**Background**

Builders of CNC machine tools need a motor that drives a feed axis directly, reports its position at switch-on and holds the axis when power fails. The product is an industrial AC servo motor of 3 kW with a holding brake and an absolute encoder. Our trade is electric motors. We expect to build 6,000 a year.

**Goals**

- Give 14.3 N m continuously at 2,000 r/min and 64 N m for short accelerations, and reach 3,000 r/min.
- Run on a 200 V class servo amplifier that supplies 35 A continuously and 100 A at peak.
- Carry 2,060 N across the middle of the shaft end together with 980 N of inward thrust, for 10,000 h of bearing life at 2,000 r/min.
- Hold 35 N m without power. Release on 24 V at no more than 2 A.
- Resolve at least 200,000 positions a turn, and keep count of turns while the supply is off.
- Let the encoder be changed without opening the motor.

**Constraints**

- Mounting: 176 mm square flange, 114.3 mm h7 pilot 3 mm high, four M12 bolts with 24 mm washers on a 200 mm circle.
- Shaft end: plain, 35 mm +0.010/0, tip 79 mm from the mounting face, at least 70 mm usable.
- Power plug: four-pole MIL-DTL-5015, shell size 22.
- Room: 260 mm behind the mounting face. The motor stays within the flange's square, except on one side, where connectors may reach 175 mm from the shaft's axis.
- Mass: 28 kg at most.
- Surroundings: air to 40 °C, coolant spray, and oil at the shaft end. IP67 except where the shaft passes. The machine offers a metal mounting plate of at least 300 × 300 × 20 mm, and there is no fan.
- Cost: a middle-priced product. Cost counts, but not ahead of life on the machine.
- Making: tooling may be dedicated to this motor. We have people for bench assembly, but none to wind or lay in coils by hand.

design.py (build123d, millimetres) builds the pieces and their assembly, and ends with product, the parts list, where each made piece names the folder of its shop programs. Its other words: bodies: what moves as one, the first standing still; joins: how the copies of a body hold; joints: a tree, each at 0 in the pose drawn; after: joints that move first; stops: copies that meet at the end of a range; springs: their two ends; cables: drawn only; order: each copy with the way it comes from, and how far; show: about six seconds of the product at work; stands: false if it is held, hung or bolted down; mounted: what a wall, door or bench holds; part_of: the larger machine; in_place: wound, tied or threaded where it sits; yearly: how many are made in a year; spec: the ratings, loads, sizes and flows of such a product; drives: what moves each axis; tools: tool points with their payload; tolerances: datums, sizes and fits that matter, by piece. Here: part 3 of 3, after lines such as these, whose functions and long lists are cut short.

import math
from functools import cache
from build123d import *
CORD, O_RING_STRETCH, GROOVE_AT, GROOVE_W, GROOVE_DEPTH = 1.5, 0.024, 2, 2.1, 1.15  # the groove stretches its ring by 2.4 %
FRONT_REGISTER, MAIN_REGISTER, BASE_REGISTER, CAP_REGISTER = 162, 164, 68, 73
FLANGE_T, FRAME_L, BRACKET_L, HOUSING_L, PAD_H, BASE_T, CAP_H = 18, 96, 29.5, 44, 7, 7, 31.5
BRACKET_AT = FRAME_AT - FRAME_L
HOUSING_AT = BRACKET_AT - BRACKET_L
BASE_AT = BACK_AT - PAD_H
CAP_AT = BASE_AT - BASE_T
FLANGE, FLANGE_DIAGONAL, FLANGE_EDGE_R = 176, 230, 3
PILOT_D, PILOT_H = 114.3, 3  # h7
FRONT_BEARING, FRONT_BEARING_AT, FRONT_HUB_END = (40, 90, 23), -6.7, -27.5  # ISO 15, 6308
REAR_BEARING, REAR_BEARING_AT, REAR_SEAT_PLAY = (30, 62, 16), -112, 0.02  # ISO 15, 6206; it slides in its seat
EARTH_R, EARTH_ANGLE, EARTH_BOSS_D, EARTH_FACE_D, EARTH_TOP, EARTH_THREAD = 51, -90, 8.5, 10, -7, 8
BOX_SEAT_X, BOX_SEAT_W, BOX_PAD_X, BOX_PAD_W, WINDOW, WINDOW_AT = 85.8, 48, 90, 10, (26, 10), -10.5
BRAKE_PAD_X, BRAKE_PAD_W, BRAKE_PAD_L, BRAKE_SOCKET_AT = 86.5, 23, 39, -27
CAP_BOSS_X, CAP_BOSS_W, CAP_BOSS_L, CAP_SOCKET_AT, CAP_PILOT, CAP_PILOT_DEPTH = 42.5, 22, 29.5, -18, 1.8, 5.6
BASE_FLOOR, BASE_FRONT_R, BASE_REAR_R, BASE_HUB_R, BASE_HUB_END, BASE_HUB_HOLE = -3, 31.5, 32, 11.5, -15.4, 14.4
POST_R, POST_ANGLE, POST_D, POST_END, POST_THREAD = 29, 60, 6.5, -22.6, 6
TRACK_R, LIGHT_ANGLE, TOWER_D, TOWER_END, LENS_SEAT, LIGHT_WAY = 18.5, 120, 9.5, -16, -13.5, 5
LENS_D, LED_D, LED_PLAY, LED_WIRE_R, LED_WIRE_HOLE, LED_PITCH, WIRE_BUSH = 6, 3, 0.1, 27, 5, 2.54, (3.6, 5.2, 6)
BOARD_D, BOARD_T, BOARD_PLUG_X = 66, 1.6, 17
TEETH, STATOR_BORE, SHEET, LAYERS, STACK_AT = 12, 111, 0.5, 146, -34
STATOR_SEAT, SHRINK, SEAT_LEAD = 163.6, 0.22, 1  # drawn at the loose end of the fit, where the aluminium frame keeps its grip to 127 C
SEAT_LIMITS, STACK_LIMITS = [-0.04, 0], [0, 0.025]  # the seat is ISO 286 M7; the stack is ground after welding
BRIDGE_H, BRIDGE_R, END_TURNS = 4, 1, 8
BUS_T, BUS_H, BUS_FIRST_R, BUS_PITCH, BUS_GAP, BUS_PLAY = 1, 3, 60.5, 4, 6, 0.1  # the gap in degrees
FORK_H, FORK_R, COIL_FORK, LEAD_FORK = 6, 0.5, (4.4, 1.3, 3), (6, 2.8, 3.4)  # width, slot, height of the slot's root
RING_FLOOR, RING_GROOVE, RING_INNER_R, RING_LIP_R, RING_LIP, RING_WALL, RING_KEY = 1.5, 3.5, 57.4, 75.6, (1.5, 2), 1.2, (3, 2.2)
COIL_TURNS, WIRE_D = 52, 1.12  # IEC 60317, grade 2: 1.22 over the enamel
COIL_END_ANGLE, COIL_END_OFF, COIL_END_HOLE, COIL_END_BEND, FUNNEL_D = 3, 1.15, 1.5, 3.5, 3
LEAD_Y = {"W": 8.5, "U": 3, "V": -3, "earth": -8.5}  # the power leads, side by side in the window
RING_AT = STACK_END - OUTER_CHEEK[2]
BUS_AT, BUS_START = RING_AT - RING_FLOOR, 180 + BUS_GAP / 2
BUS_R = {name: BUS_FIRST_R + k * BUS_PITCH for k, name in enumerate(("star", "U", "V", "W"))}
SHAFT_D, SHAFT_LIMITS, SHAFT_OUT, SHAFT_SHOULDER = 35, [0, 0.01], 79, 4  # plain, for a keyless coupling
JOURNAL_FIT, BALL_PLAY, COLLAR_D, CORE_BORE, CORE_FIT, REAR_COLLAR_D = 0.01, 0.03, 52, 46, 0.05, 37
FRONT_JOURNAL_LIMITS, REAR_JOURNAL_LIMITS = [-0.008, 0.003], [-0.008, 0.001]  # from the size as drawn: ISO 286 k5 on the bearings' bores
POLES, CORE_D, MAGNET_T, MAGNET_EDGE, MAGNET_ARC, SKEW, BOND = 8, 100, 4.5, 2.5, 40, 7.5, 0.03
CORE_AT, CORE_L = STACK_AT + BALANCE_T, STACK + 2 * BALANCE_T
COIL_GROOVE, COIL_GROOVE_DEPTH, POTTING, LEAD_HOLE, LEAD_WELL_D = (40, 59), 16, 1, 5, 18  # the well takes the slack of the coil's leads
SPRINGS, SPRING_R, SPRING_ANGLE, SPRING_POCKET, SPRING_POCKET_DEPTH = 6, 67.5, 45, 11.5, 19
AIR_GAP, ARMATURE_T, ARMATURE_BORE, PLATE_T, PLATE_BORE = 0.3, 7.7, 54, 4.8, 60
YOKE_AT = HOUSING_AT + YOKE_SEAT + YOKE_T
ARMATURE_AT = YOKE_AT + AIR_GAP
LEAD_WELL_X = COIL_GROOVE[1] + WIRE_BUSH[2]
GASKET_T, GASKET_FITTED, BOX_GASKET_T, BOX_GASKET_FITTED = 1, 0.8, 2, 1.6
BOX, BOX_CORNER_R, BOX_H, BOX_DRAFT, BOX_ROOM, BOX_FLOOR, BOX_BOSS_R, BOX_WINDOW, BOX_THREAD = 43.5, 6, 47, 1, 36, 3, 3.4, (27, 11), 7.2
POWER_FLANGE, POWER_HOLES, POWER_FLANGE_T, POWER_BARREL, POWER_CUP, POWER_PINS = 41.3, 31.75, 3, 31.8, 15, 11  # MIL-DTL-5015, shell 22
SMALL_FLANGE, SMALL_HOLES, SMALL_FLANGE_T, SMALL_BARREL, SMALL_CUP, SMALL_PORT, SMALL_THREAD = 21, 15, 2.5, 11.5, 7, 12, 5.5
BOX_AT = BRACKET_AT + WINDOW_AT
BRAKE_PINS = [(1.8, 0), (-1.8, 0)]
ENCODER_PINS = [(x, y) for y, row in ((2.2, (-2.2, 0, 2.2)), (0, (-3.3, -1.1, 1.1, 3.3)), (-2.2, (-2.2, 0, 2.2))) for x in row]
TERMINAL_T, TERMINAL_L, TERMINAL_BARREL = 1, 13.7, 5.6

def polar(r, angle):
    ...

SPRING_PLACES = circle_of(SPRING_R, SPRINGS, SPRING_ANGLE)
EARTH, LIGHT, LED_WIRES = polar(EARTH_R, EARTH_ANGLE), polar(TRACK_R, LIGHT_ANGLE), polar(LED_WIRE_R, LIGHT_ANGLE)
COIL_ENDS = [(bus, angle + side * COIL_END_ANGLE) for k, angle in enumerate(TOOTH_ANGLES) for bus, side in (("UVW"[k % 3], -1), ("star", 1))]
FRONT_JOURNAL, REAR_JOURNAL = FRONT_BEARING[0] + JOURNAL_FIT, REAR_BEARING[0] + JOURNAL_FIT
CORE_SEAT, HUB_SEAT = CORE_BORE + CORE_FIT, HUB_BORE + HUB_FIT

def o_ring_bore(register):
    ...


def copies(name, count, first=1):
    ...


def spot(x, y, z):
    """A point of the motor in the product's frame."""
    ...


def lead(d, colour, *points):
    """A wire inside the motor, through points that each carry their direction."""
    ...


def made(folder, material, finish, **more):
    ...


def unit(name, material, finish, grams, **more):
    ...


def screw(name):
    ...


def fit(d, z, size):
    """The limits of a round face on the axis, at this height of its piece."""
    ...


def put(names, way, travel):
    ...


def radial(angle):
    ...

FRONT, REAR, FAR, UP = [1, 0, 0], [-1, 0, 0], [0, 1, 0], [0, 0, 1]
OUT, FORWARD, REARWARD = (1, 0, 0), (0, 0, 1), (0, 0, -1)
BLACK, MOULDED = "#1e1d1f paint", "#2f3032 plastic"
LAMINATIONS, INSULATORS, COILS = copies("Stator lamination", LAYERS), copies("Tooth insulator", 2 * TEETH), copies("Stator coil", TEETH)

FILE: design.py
LINERS, SEPARATORS = copies("Slot liner", TEETH), copies("Phase separator", TEETH)
MAGNETS, BRAKE_SPRINGS = copies("Magnet", 2 * POLES), copies("Brake spring", SPRINGS)
BUS_RINGS = ["Star ring-1", "Phase ring U-1", "Phase ring V-1", "Phase ring W-1"]

POWER_CUP_X = BOX_SEAT_X + BOX_GASKET_FITTED + BOX_H + GASKET_FITTED - POWER_CUP
BRAKE_CUP_X, BRAKE_CUP_Z = BRAKE_PAD_X + GASKET_FITTED - SMALL_CUP, HOUSING_AT + BRAKE_SOCKET_AT
SIGNAL_CUP_X, SIGNAL_CUP_Z = CAP_BOSS_X + GASKET_FITTED - SMALL_CUP, CAP_AT + CAP_SOCKET_AT
LOOP_R, LOOP_RISE = 9, 6.5
POWER_LEAD_D, BRAKE_LEAD_D = 3.1, 1.1
BEHIND_RING = BUS_AT - RING_GROOVE - BUS_PLAY - POWER_LEAD_D / 2  # the connection ring's walls keep the leads off the bus rings
POWER_SLACK, BRAKE_SLACK, SLACK_POINTS = (15.5, 0.35), (8, 0.7), 24  # radius; how much flatter it winds in the middle
POWER_LEADS = {"W": ("black rubber", 0), "U": ("red rubber", 2), "earth": ("green rubber", 0), "V": ("white rubber", -2)}  # colour, place along the motor in the window


def slack(x, z, start, end, size):
    """The points of a lead's spare length, which winds round a receptacle's axis from x[0] to x[1]; start and end are radius and angle."""
    def point(t):
        eased = (1 - math.cos(math.pi * t)) / 2
        r, angle = (a + (b - a) * eased for a, b in zip(start, end))
        y, dz = polar(r + (size[0] - (start[0] + end[0]) / 2) * math.sin(math.pi * t) ** 2, angle)
        return Vector(x[0] + (x[1] - x[0]) * (t + size[1] * math.sin(math.tau * t) / math.tau), y, z + dz)
    return [(tuple(point(t)), tuple((point(t + 0.001) - point(t - 0.001)).normalized())) for t in (k / SLACK_POINTS for k in range(SLACK_POINTS + 1))]


def power_lead(name, pin):
    """From a bus ring's fork or the earth terminal, behind the connection ring, through the window, round inside the terminal box and to a solder cup."""
    y, (colour, z) = LEAD_Y[name], POWER_LEADS[name]
    if name in BUS_R:
        inside = [((math.sqrt(BUS_R[name] ** 2 - y**2) + BUS_T, y, BEHIND_RING), OUT)]
    else:
        inside = [((TERMINAL_L, EARTH[1], BRACKET_AT + EARTH_TOP + TERMINAL_BARREL / 2), OUT), ((41, -28, BOX_AT + 5.5), (0.3, 1, -0.2)), ((56, y, BEHIND_RING), (1, 0.2, 0))]
    start, cup = (math.hypot(y, z), math.degrees(math.atan2(z, y)) % 360), (POWER_PINS / math.sqrt(2), 90 * pin - 225)
    edge, rise = BUS_R["W"] + BUS_T, BOX_AT + z - BEHIND_RING
    run = BOX_SEAT_X - edge
    s_bend = [((edge, y, BEHIND_RING), OUT), ((edge + run / 2, y, BEHIND_RING + rise / 2), (1, 0, math.tan(2 * math.atan(rise / run))))]
    return lead(POWER_LEAD_D, colour, *inside, *s_bend, *slack((BOX_SEAT_X, POWER_CUP_X), BOX_AT, start, cup, POWER_SLACK))


def brake_lead(angle):
    """From the coil, through the bush, once round inside the yoke's well and to a solder cup."""
    r = WIRE_BUSH[0] / 4
    return lead(BRAKE_LEAD_D, "yellow rubber", ((COIL_GROOVE[1] - POTTING, polar(r, angle)[0], BRAKE_CUP_Z), OUT),
                *slack((LEAD_WELL_X, BRAKE_CUP_X), BRAKE_CUP_Z, (r, angle), (BRAKE_PINS[0][0], angle + 360), BRAKE_SLACK))


def coil_end(bus, angle):
    """From the coil, through the connection ring, and bent over into its fork."""
    r, top, bend = BUS_R[bus] - COIL_END_OFF, BUS_AT - FORK_H + COIL_END_BEND, COIL_END_BEND
    out, down = polar(bend, 120)
    return lead(WIRE_D, "copper", ((*polar(r, angle), RING_AT + BRIDGE_H), REARWARD), ((*polar(r, angle), top), REARWARD),
                ((*polar(r + bend + out, angle), top - down), (*polar(down / bend, angle), out / bend)))


def signal_lead(colour, place, pin):
    """From the board's plug, once round inside the cap, so that the cap lifts far enough to unplug it, and to a solder cup."""
    x, z, r = BOARD_PLUG_X + 3, BASE_AT + POST_END - BOARD_T - 2, LOOP_R - (place - 2.5) * 1.25
    loop = [((x + polar(r, angle)[0], LOOP_R + polar(r, angle)[1], z - LOOP_RISE * (angle + 90) / 360), (*polar(1, angle + 90), 0)) for angle in range(-90, 271, 90)]
    return lead(0.9, colour, *loop, ((SIGNAL_CUP_X, ENCODER_PINS[pin][0], SIGNAL_CUP_Z + ENCODER_PINS[pin][1]), OUT))


def led_lead(colour, side):
    """From a leg of the diode, round in front of the base, back through its web and into the board."""
    dx, dy = polar(side * LED_PITCH / 2, LIGHT_ANGLE + 90)
    start, x, y = BASE_AT + BASE_FLOOR + 4, LED_WIRES[0] + dx, LED_WIRES[1] + dy
    crown = polar((TRACK_R + LED_WIRE_R) / 2, LIGHT_ANGLE)
    return lead(0.8, colour, ((LIGHT[0] + dx, LIGHT[1] + dy, start), FORWARD), ((crown[0] + dx, crown[1] + dy, start + (LED_WIRE_R - TRACK_R) / 2), (*polar(1, LIGHT_ANGLE), 0)),
                ((x, y, start), REARWARD), ((x, y, BASE_AT + POST_END), REARWARD))


# Supply rails, all from the cabinet, which holds the breaker, the brake's fuse and the amplifier's overload trip:
# - U, V, W: servo amplifier, 200 V class, 19 A rated, 30 A at stall, 90 A peak; power receptacle, three leads of 4 mm2 in ETFE, phase rings, twelve coils, star ring.
#   The winding gives 0.75 N m an ampere, and makes 147 V at 3,000 r/min when cold, 136 V when hot.
# - Earth: the power receptacle's fourth pin, a lead of 4 mm2, ring terminal and screw in the rear bracket.
# - Brake: 24 V, 1.5 A, through the amplifier's brake relay and the emergency stop; brake receptacle, two leads of 0.25 mm2 in PTFE, brake coil.
# - Encoder: 5 V, 0.1 A, and 3.6 V, 10 uA from the battery; encoder receptacle, six leads (5 V, 0 V, data pair, battery, shield), J1 on the board; two leads from there to the diode.
# The power leads have 25 to spare and the brake leads 30, so that their receptacles lift clear for soldering.
cables = [
    *[power_lead(name, pin) for pin, name in enumerate(POWER_LEADS)],
    *[coil_end(bus, angle) for bus, angle in COIL_ENDS],
    brake_lead(0), brake_lead(180),
    *[signal_lead(colour, k, pin) for k, (colour, pin) in enumerate((("red rubber", 3), ("black rubber", 7), ("blue rubber", 4), ("white rubber", 5), ("yellow rubber", 8), ("green rubber", 9)))],
    led_lead("red rubber", 1), led_lead("black rubber", -1),
]

product = {
    "name": "AC servo motor, 3 kW, with holding brake and absolute encoder",
    "yearly": 6000,
    "pieces": {
        "Front bracket": made("front_bracket", "aluminium A380", BLACK),
        "Frame": made("frame", "aluminium 6063-T6", BLACK),
        "Rear bracket": made("rear_bracket", "aluminium A380", BLACK),
        "Brake housing": made("brake_housing", "aluminium A380", BLACK),
        "Terminal box": made("terminal_box", "aluminium A380", BLACK),
        "Encoder base": made("encoder_base", "aluminium A380", BLACK),
        "Encoder cap": made("encoder_cap", "PBT-GF30", MOULDED),
        "Label": made("label", "PET", "#cfdcb8 plastic"),
        "Box gasket": made("box_gasket", "rubber NBR", "black rubber"),
        "Stator lamination": made("stator_lamination", "electrical steel M400-50A", "steel"),
        "Tooth insulator": made("tooth_insulator", "PBT-GF30 V0", "#e6dcc0 plastic"),
        "Connection ring": made("connection_ring", "PBT-GF30 V0", "#e6dcc0 plastic"),
        "Star ring": made("star_ring", "copper", "copper"),
        "Phase ring U": made("phase_ring_u", "copper", "copper"),
        "Phase ring V": made("phase_ring_v", "copper", "copper"),
        "Phase ring W": made("phase_ring_w", "copper", "copper"),
        "Shaft": made("shaft", "steel C45", "bright steel"),
        "Rotor core": made("rotor_core", "mild steel S235", "steel"),
        "Balance ring": made("balance_ring", "stainless steel 304", "stainless steel"),
        "Bearing retainer": made("bearing_retainer", "mild steel S235", "zinc steel"),
        "Brake yoke": made("brake_yoke", "mild steel S235", "zinc steel"),
        "Brake spring": made("brake_spring", "spring steel", "steel"),
        "Armature": made("armature", "mild steel S235", "steel"),
        "Fixed plate": made("fixed_plate", "mild steel S235", "steel"),
        "Spacer sleeve": made("spacer_sleeve", "free-cutting steel 11SMnPb30", "blackened steel"),
        "Disc carrier": made("disc_carrier", "structural steel S355", "blackened steel"),
        "Brake hub": made("brake_hub", "sintered steel", "steel"),
        "Coupling cross": made("coupling_cross", "PEEK", "#c8b89a plastic"),  # it sits on the hot rotor's tongue
        "Coupling leaf": made("coupling_leaf", "stainless spring steel 301", "stainless steel", flexible=True),
        "Encoder shaft": made("encoder_shaft", "stainless steel 303", "stainless steel"),
        "Disc hub": made("disc_hub", "stainless steel 303", "stainless steel"),
        "Encoder board": made("encoder_board", "FR4", "green plastic"),
        "Stator coil": unit(f"enamelled copper wire {WIRE_D} mm, grade 2, class F, {COIL_TURNS} turns needle-wound on the tooth", "copper", "copper", 97),
        # The inserting machine cuts liners and separators from the roll and creases them.
        "Slot liner": unit("slot insulation, aramid paper on polyester film, 0.25 thick, class F, 61 x 79", "aramid paper", "#f0ead6 plastic", 1.3),
        "Phase separator": unit("slot insulation, aramid paper on polyester film, 0.25 thick, class F, 37 x 79", "aramid paper", "#f0ead6 plastic", 0.8),
        "Magnet": unit("sintered neodymium magnet N45UH, loaf segment 36 x 36.5 x 4.5, nickel plated", "neodymium", "nickel", 37.5),
        "Magnet band": unit("glass yarn banding tape with epoxy, 0.3 thick", "glass fibre", "#c9b06a plastic", 14.4),
        "Brake coil": unit("self-bonding copper wire 0.5 mm, 600 turns, brake coil 24 V 35 W", "copper", "copper", 328),
        "Coil potting": unit("epoxy potting resin, class F", "epoxy resin", "black plastic", 28),
        "Brake lining": unit("friction lining ring 126 x 88 x 2, resin bonded, asbestos free, static friction 0.4 or more on steel", "friction material", "#5b4a3a plastic", 24),
        "Front bearing inner ring": unit("ball bearing 6308-2RS, 40 x 90 x 23", "bearing steel 100Cr6", "bright steel", 200),
        "Front bearing outer ring": unit("ball bearing 6308-2RS, 40 x 90 x 23", "bearing steel 100Cr6", "bright steel", 430),
        "Rear bearing inner ring": unit("ball bearing 6206-2RS, 30 x 62 x 16", "bearing steel 100Cr6", "bright steel", 65),
        "Rear bearing outer ring": unit("ball bearing 6206-2RS, 30 x 62 x 16", "bearing steel 100Cr6", "bright steel", 135),
        "Encoder bearing inner ring": {"bought": "BEARING 688"},
        "Encoder bearing outer ring": {"bought": "BEARING 688"},
        "Wave washer": unit("wave spring washer for bearing 6206, 61.6 x 52.3 x 0.7, 120 N at a height of 2.8", "spring steel", "bright steel", 4.6, flexible=True),
        "Preload washer": unit("wave spring washer for bearing 625, 15.6 x 12.8 x 0.2, 20 N", "spring steel", "bright steel", 0.1, flexible=True),  # the 688 is as large outside
        "Disc shim": unit("shim ring 5 x 10 x 0.5, steel, DIN 988", "spring steel", "bright steel", 0.23),
        "Circlip shim": unit("shim ring 8 x 10 x 0.3, steel", "spring steel", "bright steel", 0.06),
        "Turn magnet": unit("sintered neodymium disc magnet 6 x 2, N35SH, magnetised across, nickel plated", "neodymium", "nickel", 0.42),
        "Bearing circlip": unit("shaft circlip DIN 471 40 x 1.75, groove 37.5 x 1.85", "spring steel", "blackened spring steel", 6, flexible=True),
        "Hub circlip": unit("shaft circlip DIN 471 25 x 1.2, groove 23.9 x 1.3", "spring steel", "blackened spring steel", 1.8, flexible=True),
        "Encoder circlip": unit("shaft circlip DIN 471 8 x 0.8, groove 7.6 x 0.9", "spring steel", "blackened spring steel", 0.2, flexible=True),
        "Hub key": unit("parallel key DIN6885 A 8 x 7 x 25, steel C45", "steel C45", "bright steel", 10.2),
        "Oil seal": unit("rotary shaft seal 40 x 62 x 7, type AS, nbr", "rubber", "black rubber", 27),  # its spring lip faces the machine's oil; grease between the lips
        "Dust seal": unit("rotary shaft seal 20 x 35 x 7, type A, fkm", "rubber FKM", "black rubber", 10),  # no oil cools its lip, which is fitted with a film of PFPE grease
        **{f"{name} O-ring": {"bought": f"ORING {o_ring_bore(d)}x{CORD}", "material": "rubber NBR"} for name, d in (("Front", FRONT_REGISTER), ("Main", MAIN_REGISTER), ("Base", BASE_REGISTER), ("Cap", CAP_REGISTER))},
        "Code disc": unit("code disc 44 x 12 x 1, chrome on glass, absolute 18 bit", "glass", "clear glass", 3.5),
        "Slit mask": unit("slit mask 5 x 5, chrome on glass", "glass", "chrome", 0.03),
        "Opto sensor": unit("optical encoder sensor chip, absolute 18 bit, 3.3 V, SPI", "plastic", "black plastic", 0.12),
        "Encoder LED": {"bought": "LED 3", "finish": "clear"},
        "Wire bush": unit("silicone cable bush 3.6 x 5.2 x 6", "silicone", "black rubber", 0.08),
        "Lead sleeve": unit("silicone sleeving, bore 19, wall 0.6, cut to 13.5", "silicone", "black rubber", 0.6),
        "Lens": unit("singlet lens 6 mm, plano-convex, f 10 mm, glass", "glass", "clear glass", 0.14),
        "Power receptacle": unit("flanged receptacle MIL-DTL-5015 22-22P, 4 pins, 46 A, 500 V, IP67", "aluminium", "#3c4034 paint", 60),
        "Brake receptacle": unit("flanged receptacle, 2 pins, 10 A, 250 V, IP67", "zinc", "nickel", 14),
        "Encoder receptacle": unit("flanged receptacle, 10 pins, 3 A, IP67", "zinc", "nickel", 14),
        "Power gasket": unit("flange gasket for shell size 22, 1 thick", "rubber NBR", "black rubber", 1.1),
        "Small gasket": unit("flange gasket 21 x 21, 1 thick", "rubber NBR", "black rubber", 0.4),
        "Earth terminal": unit("crimp ring terminal M4, bare, 2.5-6 mm2", "copper, tinned", "tin", 1.5),
        "Lock washer M8": unit("spring lock washer M8, DIN 127 B, 8.1 x 14.8 x 2", "zinc steel", "zinc steel", 1.6),
        "Lock washer M4": unit("spring lock washer M4, DIN 127 B, 4.1 x 7.6 x 0.9", "zinc steel", "zinc steel", 0.19),
        "Lock washer M3": unit("spring lock washer M3, DIN 127 B, 3.1 x 6.2 x 0.8", "zinc steel", "zinc steel", 0.11),
        "Seal washer": unit("thread-sealing washer M8, steel with a nitrile lip, 8.2 x 15.5 x 1.6", "zinc steel", "zinc steel", 1.5),
        "Bonded seal": unit("bonded seal M4, 4.5 x 7 x 1, steel with a nitrile lip", "zinc steel", "zinc steel", 0.15),
        "Front screw": screw("ISO4762 M8x25"),
        "Bracket screw": screw("ISO4762 M8x45"),
        "Housing screw": screw("ISO4762 M8x80"),
        "Yoke screw": screw("ISO4762 M8x25"),
        "Retainer screw": screw("ISO4762 M4x30"),
        "Sleeve screw": screw("ISO7380 M6x30"),
        "Base screw": screw("ISO4762 M4x14"),
        "Box screw": screw("ISO4762 M4x12"),
        "Cap screw": screw("ISO7045 M3x14"),
        "Earth screw": screw("ISO7045 M4x8"),
        "Board screw": screw("ISO7045 M2.5x6"),
        "Power receptacle screw": screw("ISO7045 M3x10"),
        "Brake receptacle screw": screw("ISO7045 M2.5x8"),
        "Encoder receptacle screw": screw("TAPPING 2.2x8"),
    },
    "tolerances": {
        "Front bracket": {"features": [fit(PILOT_D, PILOT_H / 2, "h7")]},
        "Frame": {"features": [fit(STATOR_SEAT, -FRAME_L / 2, SEAT_LIMITS)]},
        "Stator lamination": {"features": [fit(STATOR_SEAT + SHRINK, SHEET / 2, STACK_LIMITS)]},
        "Shaft": {"features": [fit(SHAFT_D, SHAFT_OUT / 2, SHAFT_LIMITS), fit(FRONT_JOURNAL, FRONT_BEARING_AT - FRONT_BEARING[2] / 2, FRONT_JOURNAL_LIMITS),
                               fit(CORE_SEAT, CORE_AT - CORE_L / 2, "js6"), fit(REAR_JOURNAL, REAR_BEARING_AT - REAR_BEARING[2] / 2, REAR_JOURNAL_LIMITS)]},
        "Rotor core": {"features": [fit(CORE_BORE, -CORE_L / 2, "H7")]},
    },
    "bodies": {
        "stator": ["Frame-1"],
        "rotor": ["Shaft-1", "Rotor core-1", *MAGNETS, "Magnet band-1", *copies("Balance ring", 2), "Front bearing inner ring-1", "Rear bearing inner ring-1", "Bearing circlip-1",
                  "Hub key-1", "Brake hub-1", "Hub circlip-1", "Disc carrier-1", *copies("Brake lining", 2),
                  "Coupling cross-1", *copies("Coupling leaf", 2), "Encoder shaft-1", *copies("Encoder bearing inner ring", 2), "Circlip shim-1", "Encoder circlip-1",
                  "Disc shim-1", "Disc hub-1", "Turn magnet-1", "Code disc-1"],
        "armature": ["Armature-1"],
    },
    "joins": [
        *[[a, b, "weld"] for a, b in zip(LAMINATIONS, LAMINATIONS[1:])],  # six laser seams along the stack's back
        *[[name, "Frame-1", "press"] for name in LAMINATIONS],  # the frame is shrunk on at 150 C
        *[[name, LAMINATIONS[0 if k < TEETH else -1], "glue"] for k, name in enumerate(INSULATORS)],
        *[[name, LAMINATIONS[0], "glue"] for name in LINERS], *[[a, b, "glue"] for a, b in zip(SEPARATORS, LINERS)],
        *[[COILS[k % TEETH], name, "glue"] for k, name in enumerate(INSULATORS)],
        *[["Connection ring-1", name, "glue"] for name in INSULATORS[TEETH:]],
        *[[name, "Connection ring-1", "glue"] for name in BUS_RINGS],
        ["Rotor core-1", "Shaft-1", "press"],  # shrunk on
        *[[name, "Rotor core-1", "glue"] for name in MAGNETS + copies("Balance ring", 2)],
        *[["Magnet band-1", name, "glue"] for name in MAGNETS],
        *[[name, "Shaft-1", "press"] for name in ("Front bearing inner ring-1", "Rear bearing inner ring-1", "Brake hub-1")],
        ["Oil seal-1", "Front bracket-1", "press"], ["Dust seal-1", "Brake housing-1", "press"],
        ["Wire bush-2", "Brake yoke-1", "press"],
        ["Brake coil-1", "Coil potting-1", "glue"], ["Coil potting-1", "Brake yoke-1", "glue"],  # the resin is poured round the coil and sets in the groove
        *[[name, "Disc carrier-1", "glue"] for name in copies("Brake lining", 2)],
        *[[name, "Encoder shaft-1", "press"] for name in copies("Encoder bearing inner ring", 2)],
        *[[name, "Encoder base-1", "glue"] for name in [*copies("Encoder bearing outer ring", 2), "Encoder LED-1", "Lens-1"]],
        *[[name, "Disc hub-1", "glue"] for name in ("Encoder shaft-1", "Turn magnet-1", "Code disc-1")],
        ["Wire bush-1", "Encoder base-1", "press"], ["Opto sensor-1", "Encoder board-1", "solder"], ["Slit mask-1", "Opto sensor-1", "glue"],
        ["Lead sleeve-1", "Rear bracket-1", "press"],
        ["Label-1", "Frame-1", "glue"],  # self-adhesive
    ],
    "joints": [
        {"name": "shaft", "type": "hinge", "on": "stator", "moves": "rotor", "at": spot(0, 0, 0), "axis": FRONT, "after": {"brake": AIR_GAP}},
        # The brake coil's 880 ampere turns draw the armature back with 2,800 N, or 2,200 when hot; the springs return it with 1,460.
        {"name": "brake", "type": "slide", "on": "stator", "moves": "armature", "at": spot(0, 0, ARMATURE_AT), "axis": REAR, "range": [0, AIR_GAP]},
    ],
    "stops": [{"joint": "brake", "at": 0, "between": ["Armature-1", "Brake lining-1"]}, {"joint": "brake", "at": AIR_GAP, "between": ["Armature-1", "Brake yoke-1"]}],
    "springs": [{"copy": name, "from": ["stator", spot(*p, YOKE_AT - SPRING_POCKET_DEPTH)], "to": ["armature", spot(*p, ARMATURE_AT)]} for name, p in zip(BRAKE_SPRINGS, SPRING_PLACES)],
    "drives": [{"joint": "shaft", "by": [LAMINATIONS[LAYERS // 4], "Magnet-1"], "rated": 14.3, "peak": 64, "speed": 18000, "brake": True}],
    "tools": [{"on": "Shaft-1", "at": spot(0, 0, SHAFT_OUT / 2), "payload_kg": 210}],
    "cables": cables,
    "order": [
        {"group": "stator", "steps": [
            {"put": [LAMINATIONS[0]]}, *[put(name, REAR, 5) for name in LAMINATIONS[1:]],
            put(LINERS, FRONT, 85), put(INSULATORS[:TEETH], FRONT, 10), put(INSULATORS[TEETH:], REAR, 10),
            {"put": COILS, "in_place": "wound"}, put(SEPARATORS, FRONT, 100),  # the separators fill the lanes that the needle leaves
            put("Connection ring-1", REAR, 10), put(BUS_RINGS, REAR, 10)]},  # coil ends and leads are laid in the forks and fused
        {"put": ["Frame-1"]},
        put("@stator", REAR, 110),  # leads toward the far side, within 2 degrees
        {"group": "rotor", "steps": [
            {"put": ["Shaft-1"]}, put("Rotor core-1", REAR, 170),
            # A fixture spaces the magnets and sets the skew of the two rows.
            *[put(name, radial(k % POLES * 360 / POLES + k // POLES * SKEW), 15) for k, name in enumerate(MAGNETS)],
            put("Balance ring-1", FRONT, 120), put("Balance ring-2", REAR, 90), {"put": ["Magnet band-1"], "in_place": "wound"},
            put("Bearing retainer-1", FRONT, 115), put(["Front bearing inner ring-1", "Front bearing outer ring-1"], FRONT, 110), put("Bearing circlip-1", FRONT, 90),
            put(["Rear bearing inner ring-1", "Rear bearing outer ring-1"], REAR, 85),
            {"group": "front", "steps": [{"put": ["Front bracket-1"]}, put("Front O-ring-1", REAR, 10)]},
            put("@front", FRONT, 130), put(copies("Bonded seal", 4), FRONT, 15), put(copies("Retainer screw", 4), FRONT, 35)]},
        put("@rotor", FRONT, 180),  # held between its centres, against the magnets' side pull
        put(copies("Lock washer M8", 4), FRONT, 15), put(copies("Front screw", 4), FRONT, 40),
        {"group": "rear", "steps": [
            {"put": ["Rear bracket-1"]}, put("Main O-ring-1", FRONT, 10), put("Wave washer-1", FRONT, 30),
            put("Earth terminal-1", FRONT, 20), put("Lock washer M4-1", FRONT, 20), put("Earth screw-1", FRONT, 25)]},
        put("@rear", REAR, 90),  # the power leads are passed through the window first
        put(copies("Lock washer M8", 2, 5), REAR, 10), put(copies("Bracket screw", 2), REAR, 50),
        put("Hub key-1", UP, 6), put("Brake hub-1", REAR, 60), put("Hub circlip-1", REAR, 35),

        {"group": "brake", "steps": [
            {"put": ["Brake yoke-1"]}, put("Wire bush-2", FAR, 10), put("Brake coil-1", FRONT, 25), {"put": ["Coil potting-1"], "in_place": "poured"},
            put(BRAKE_SPRINGS, FRONT, 25), put("Armature-1", FRONT, 20), put(copies("Spacer sleeve", 3), FRONT, 20),
            {"group": "disc", "steps": [{"put": ["Disc carrier-1"]}, put("Brake lining-1", REAR, 10), put("Brake lining-2", FRONT, 10)]},  # then ground on both faces
            put("@disc", FRONT, 20), put("Fixed plate-1", FRONT, 20), put(copies("Sleeve screw", 3), FRONT, 35)]},  # a mandrel in the yoke centres the disc meanwhile
        {"group": "housing", "steps": [
            {"put": ["Brake housing-1"]}, put("Main O-ring-2", FRONT, 10), put("Dust seal-1", FRONT, 50), put("@brake", FRONT, 55),
            put(copies("Seal washer", 3), REAR, 15), put(copies("Lock washer M8", 3, 11), REAR, 15), put(copies("Yoke screw", 3), REAR, 30),
            put("Small gasket-1", FAR, 10), put("Brake receptacle-1", FAR, 25), put(copies("Brake receptacle screw", 4), FAR, 35)]},
        put("@housing", REAR, 60),  # with 24 V on the brake, so that the disc is free to ride up the hub's nose, and the shaft turned until the splines meet
        put(copies("Lock washer M8", 4, 7), REAR, 20), put(copies("Housing screw", 4), REAR, 90),
        {"group": "coupling", "steps": [{"put": ["Coupling cross-1"]}, put("Coupling leaf-1", FRONT, 8), put("Coupling leaf-2", REAR, 8)]},  # greased
        put("@coupling", REAR, 20),
        {"group": "encoder", "steps": [
            {"put": ["Encoder base-1"]}, put("Base O-ring-1", FRONT, 10), put("Cap O-ring-1", REAR, 20),
            {"group": "spindle", "steps": [
                {"put": ["Encoder shaft-1"]}, put(["Encoder bearing inner ring-1", "Encoder bearing outer ring-1"], REAR, 20), put("Preload washer-1", REAR, 15),
                put(["Encoder bearing inner ring-2", "Encoder bearing outer ring-2"], REAR, 15), put("Circlip shim-1", REAR, 10), put("Encoder circlip-1", REAR, 10)]},
            put("@spindle", FRONT, 30), put(["Encoder LED-1", "Wire bush-1"], FRONT, 20), put("Lens-1", REAR, 15),
            put("Disc shim-1", REAR, 10), put("Disc hub-1", REAR, 10), put("Turn magnet-1", REAR, 10),
            put("Code disc-1", REAR, 10),  # its track is centred under a microscope before the glue is cured; the board is set by the sensor's signals
            {"group": "board", "steps": [{"put": ["Encoder board-1"]}, put("Opto sensor-1", FRONT, 5), put("Slit mask-1", FRONT, 5)]},
            put("@board", REAR, 15), put(copies("Board screw", 3), REAR, 15)]},
        put("@encoder", REAR, 20),  # its tongue set square to the motor's; the chamfers take up 10 degrees
        put(copies("Lock washer M4", 4, 6), REAR, 30), put(copies("Base screw", 4), REAR, 30), put("Encoder cap-1", REAR, 35), put(copies("Lock washer M3", 4), REAR, 30), put(copies("Cap screw", 4), REAR, 45),
        put("Lead sleeve-1", FAR, 20), put("Box gasket-1", FAR, 10), put("Terminal box-1", FAR, 20), put(copies("Lock washer M4", 4, 2), FAR, 30), put(copies("Box screw", 4), FAR, 45),
        put(["Power gasket-1", "Small gasket-2"], FAR, 10), put(["Power receptacle-1", "Encoder receptacle-1"], FAR, 25),
        put([name for kind in ("Power", "Encoder") for name in copies(f"{kind} receptacle screw", 4)], FAR, 35),
        put("Oil seal-1", FRONT, 90), put("Label-1", UP, 10),
        # Last, and after any change of encoder: direct current from U to V pulls the rotor to its pole, and the encoder's reading there is written to its flash as the commutation offset.
    ],
    "show": [
        {"move": {"brake": AIR_GAP}, "seconds": 0.4},
        {"move": {"shaft": 1080}, "seconds": 2.2},
        {"move": {"shaft": 990}, "seconds": 0.6},
        {"move": {"shaft": 900}, "seconds": 0.6},
        {"move": {"shaft": 0}, "seconds": 1.8},
        {"move": {"brake": 0}, "seconds": 0.4},
    ],
    "stands": False,
    "mounted": ["Front bracket-1"],
    "part_of": "feed axis of a CNC machine tool",
    "spec": {
        "size": [312, None, FLANGE], "grams": 25000, "volts": 200, "amps": 19, "watts": 3000, "ip": 67,
        "mates": [["Front bracket-1", "PCD 200"]],
        "loads": [{"on": "Shaft-1", "newtons": 2060, "way": [0, 0, -1], "at": spot(0, 0, SHAFT_OUT / 2)}, {"on": "Shaft-1", "newtons": 980, "way": REAR, "at": spot(0, 0, SHAFT_OUT)},
                  {"joint": "shaft", "newton_metres": 64}],
    },
}
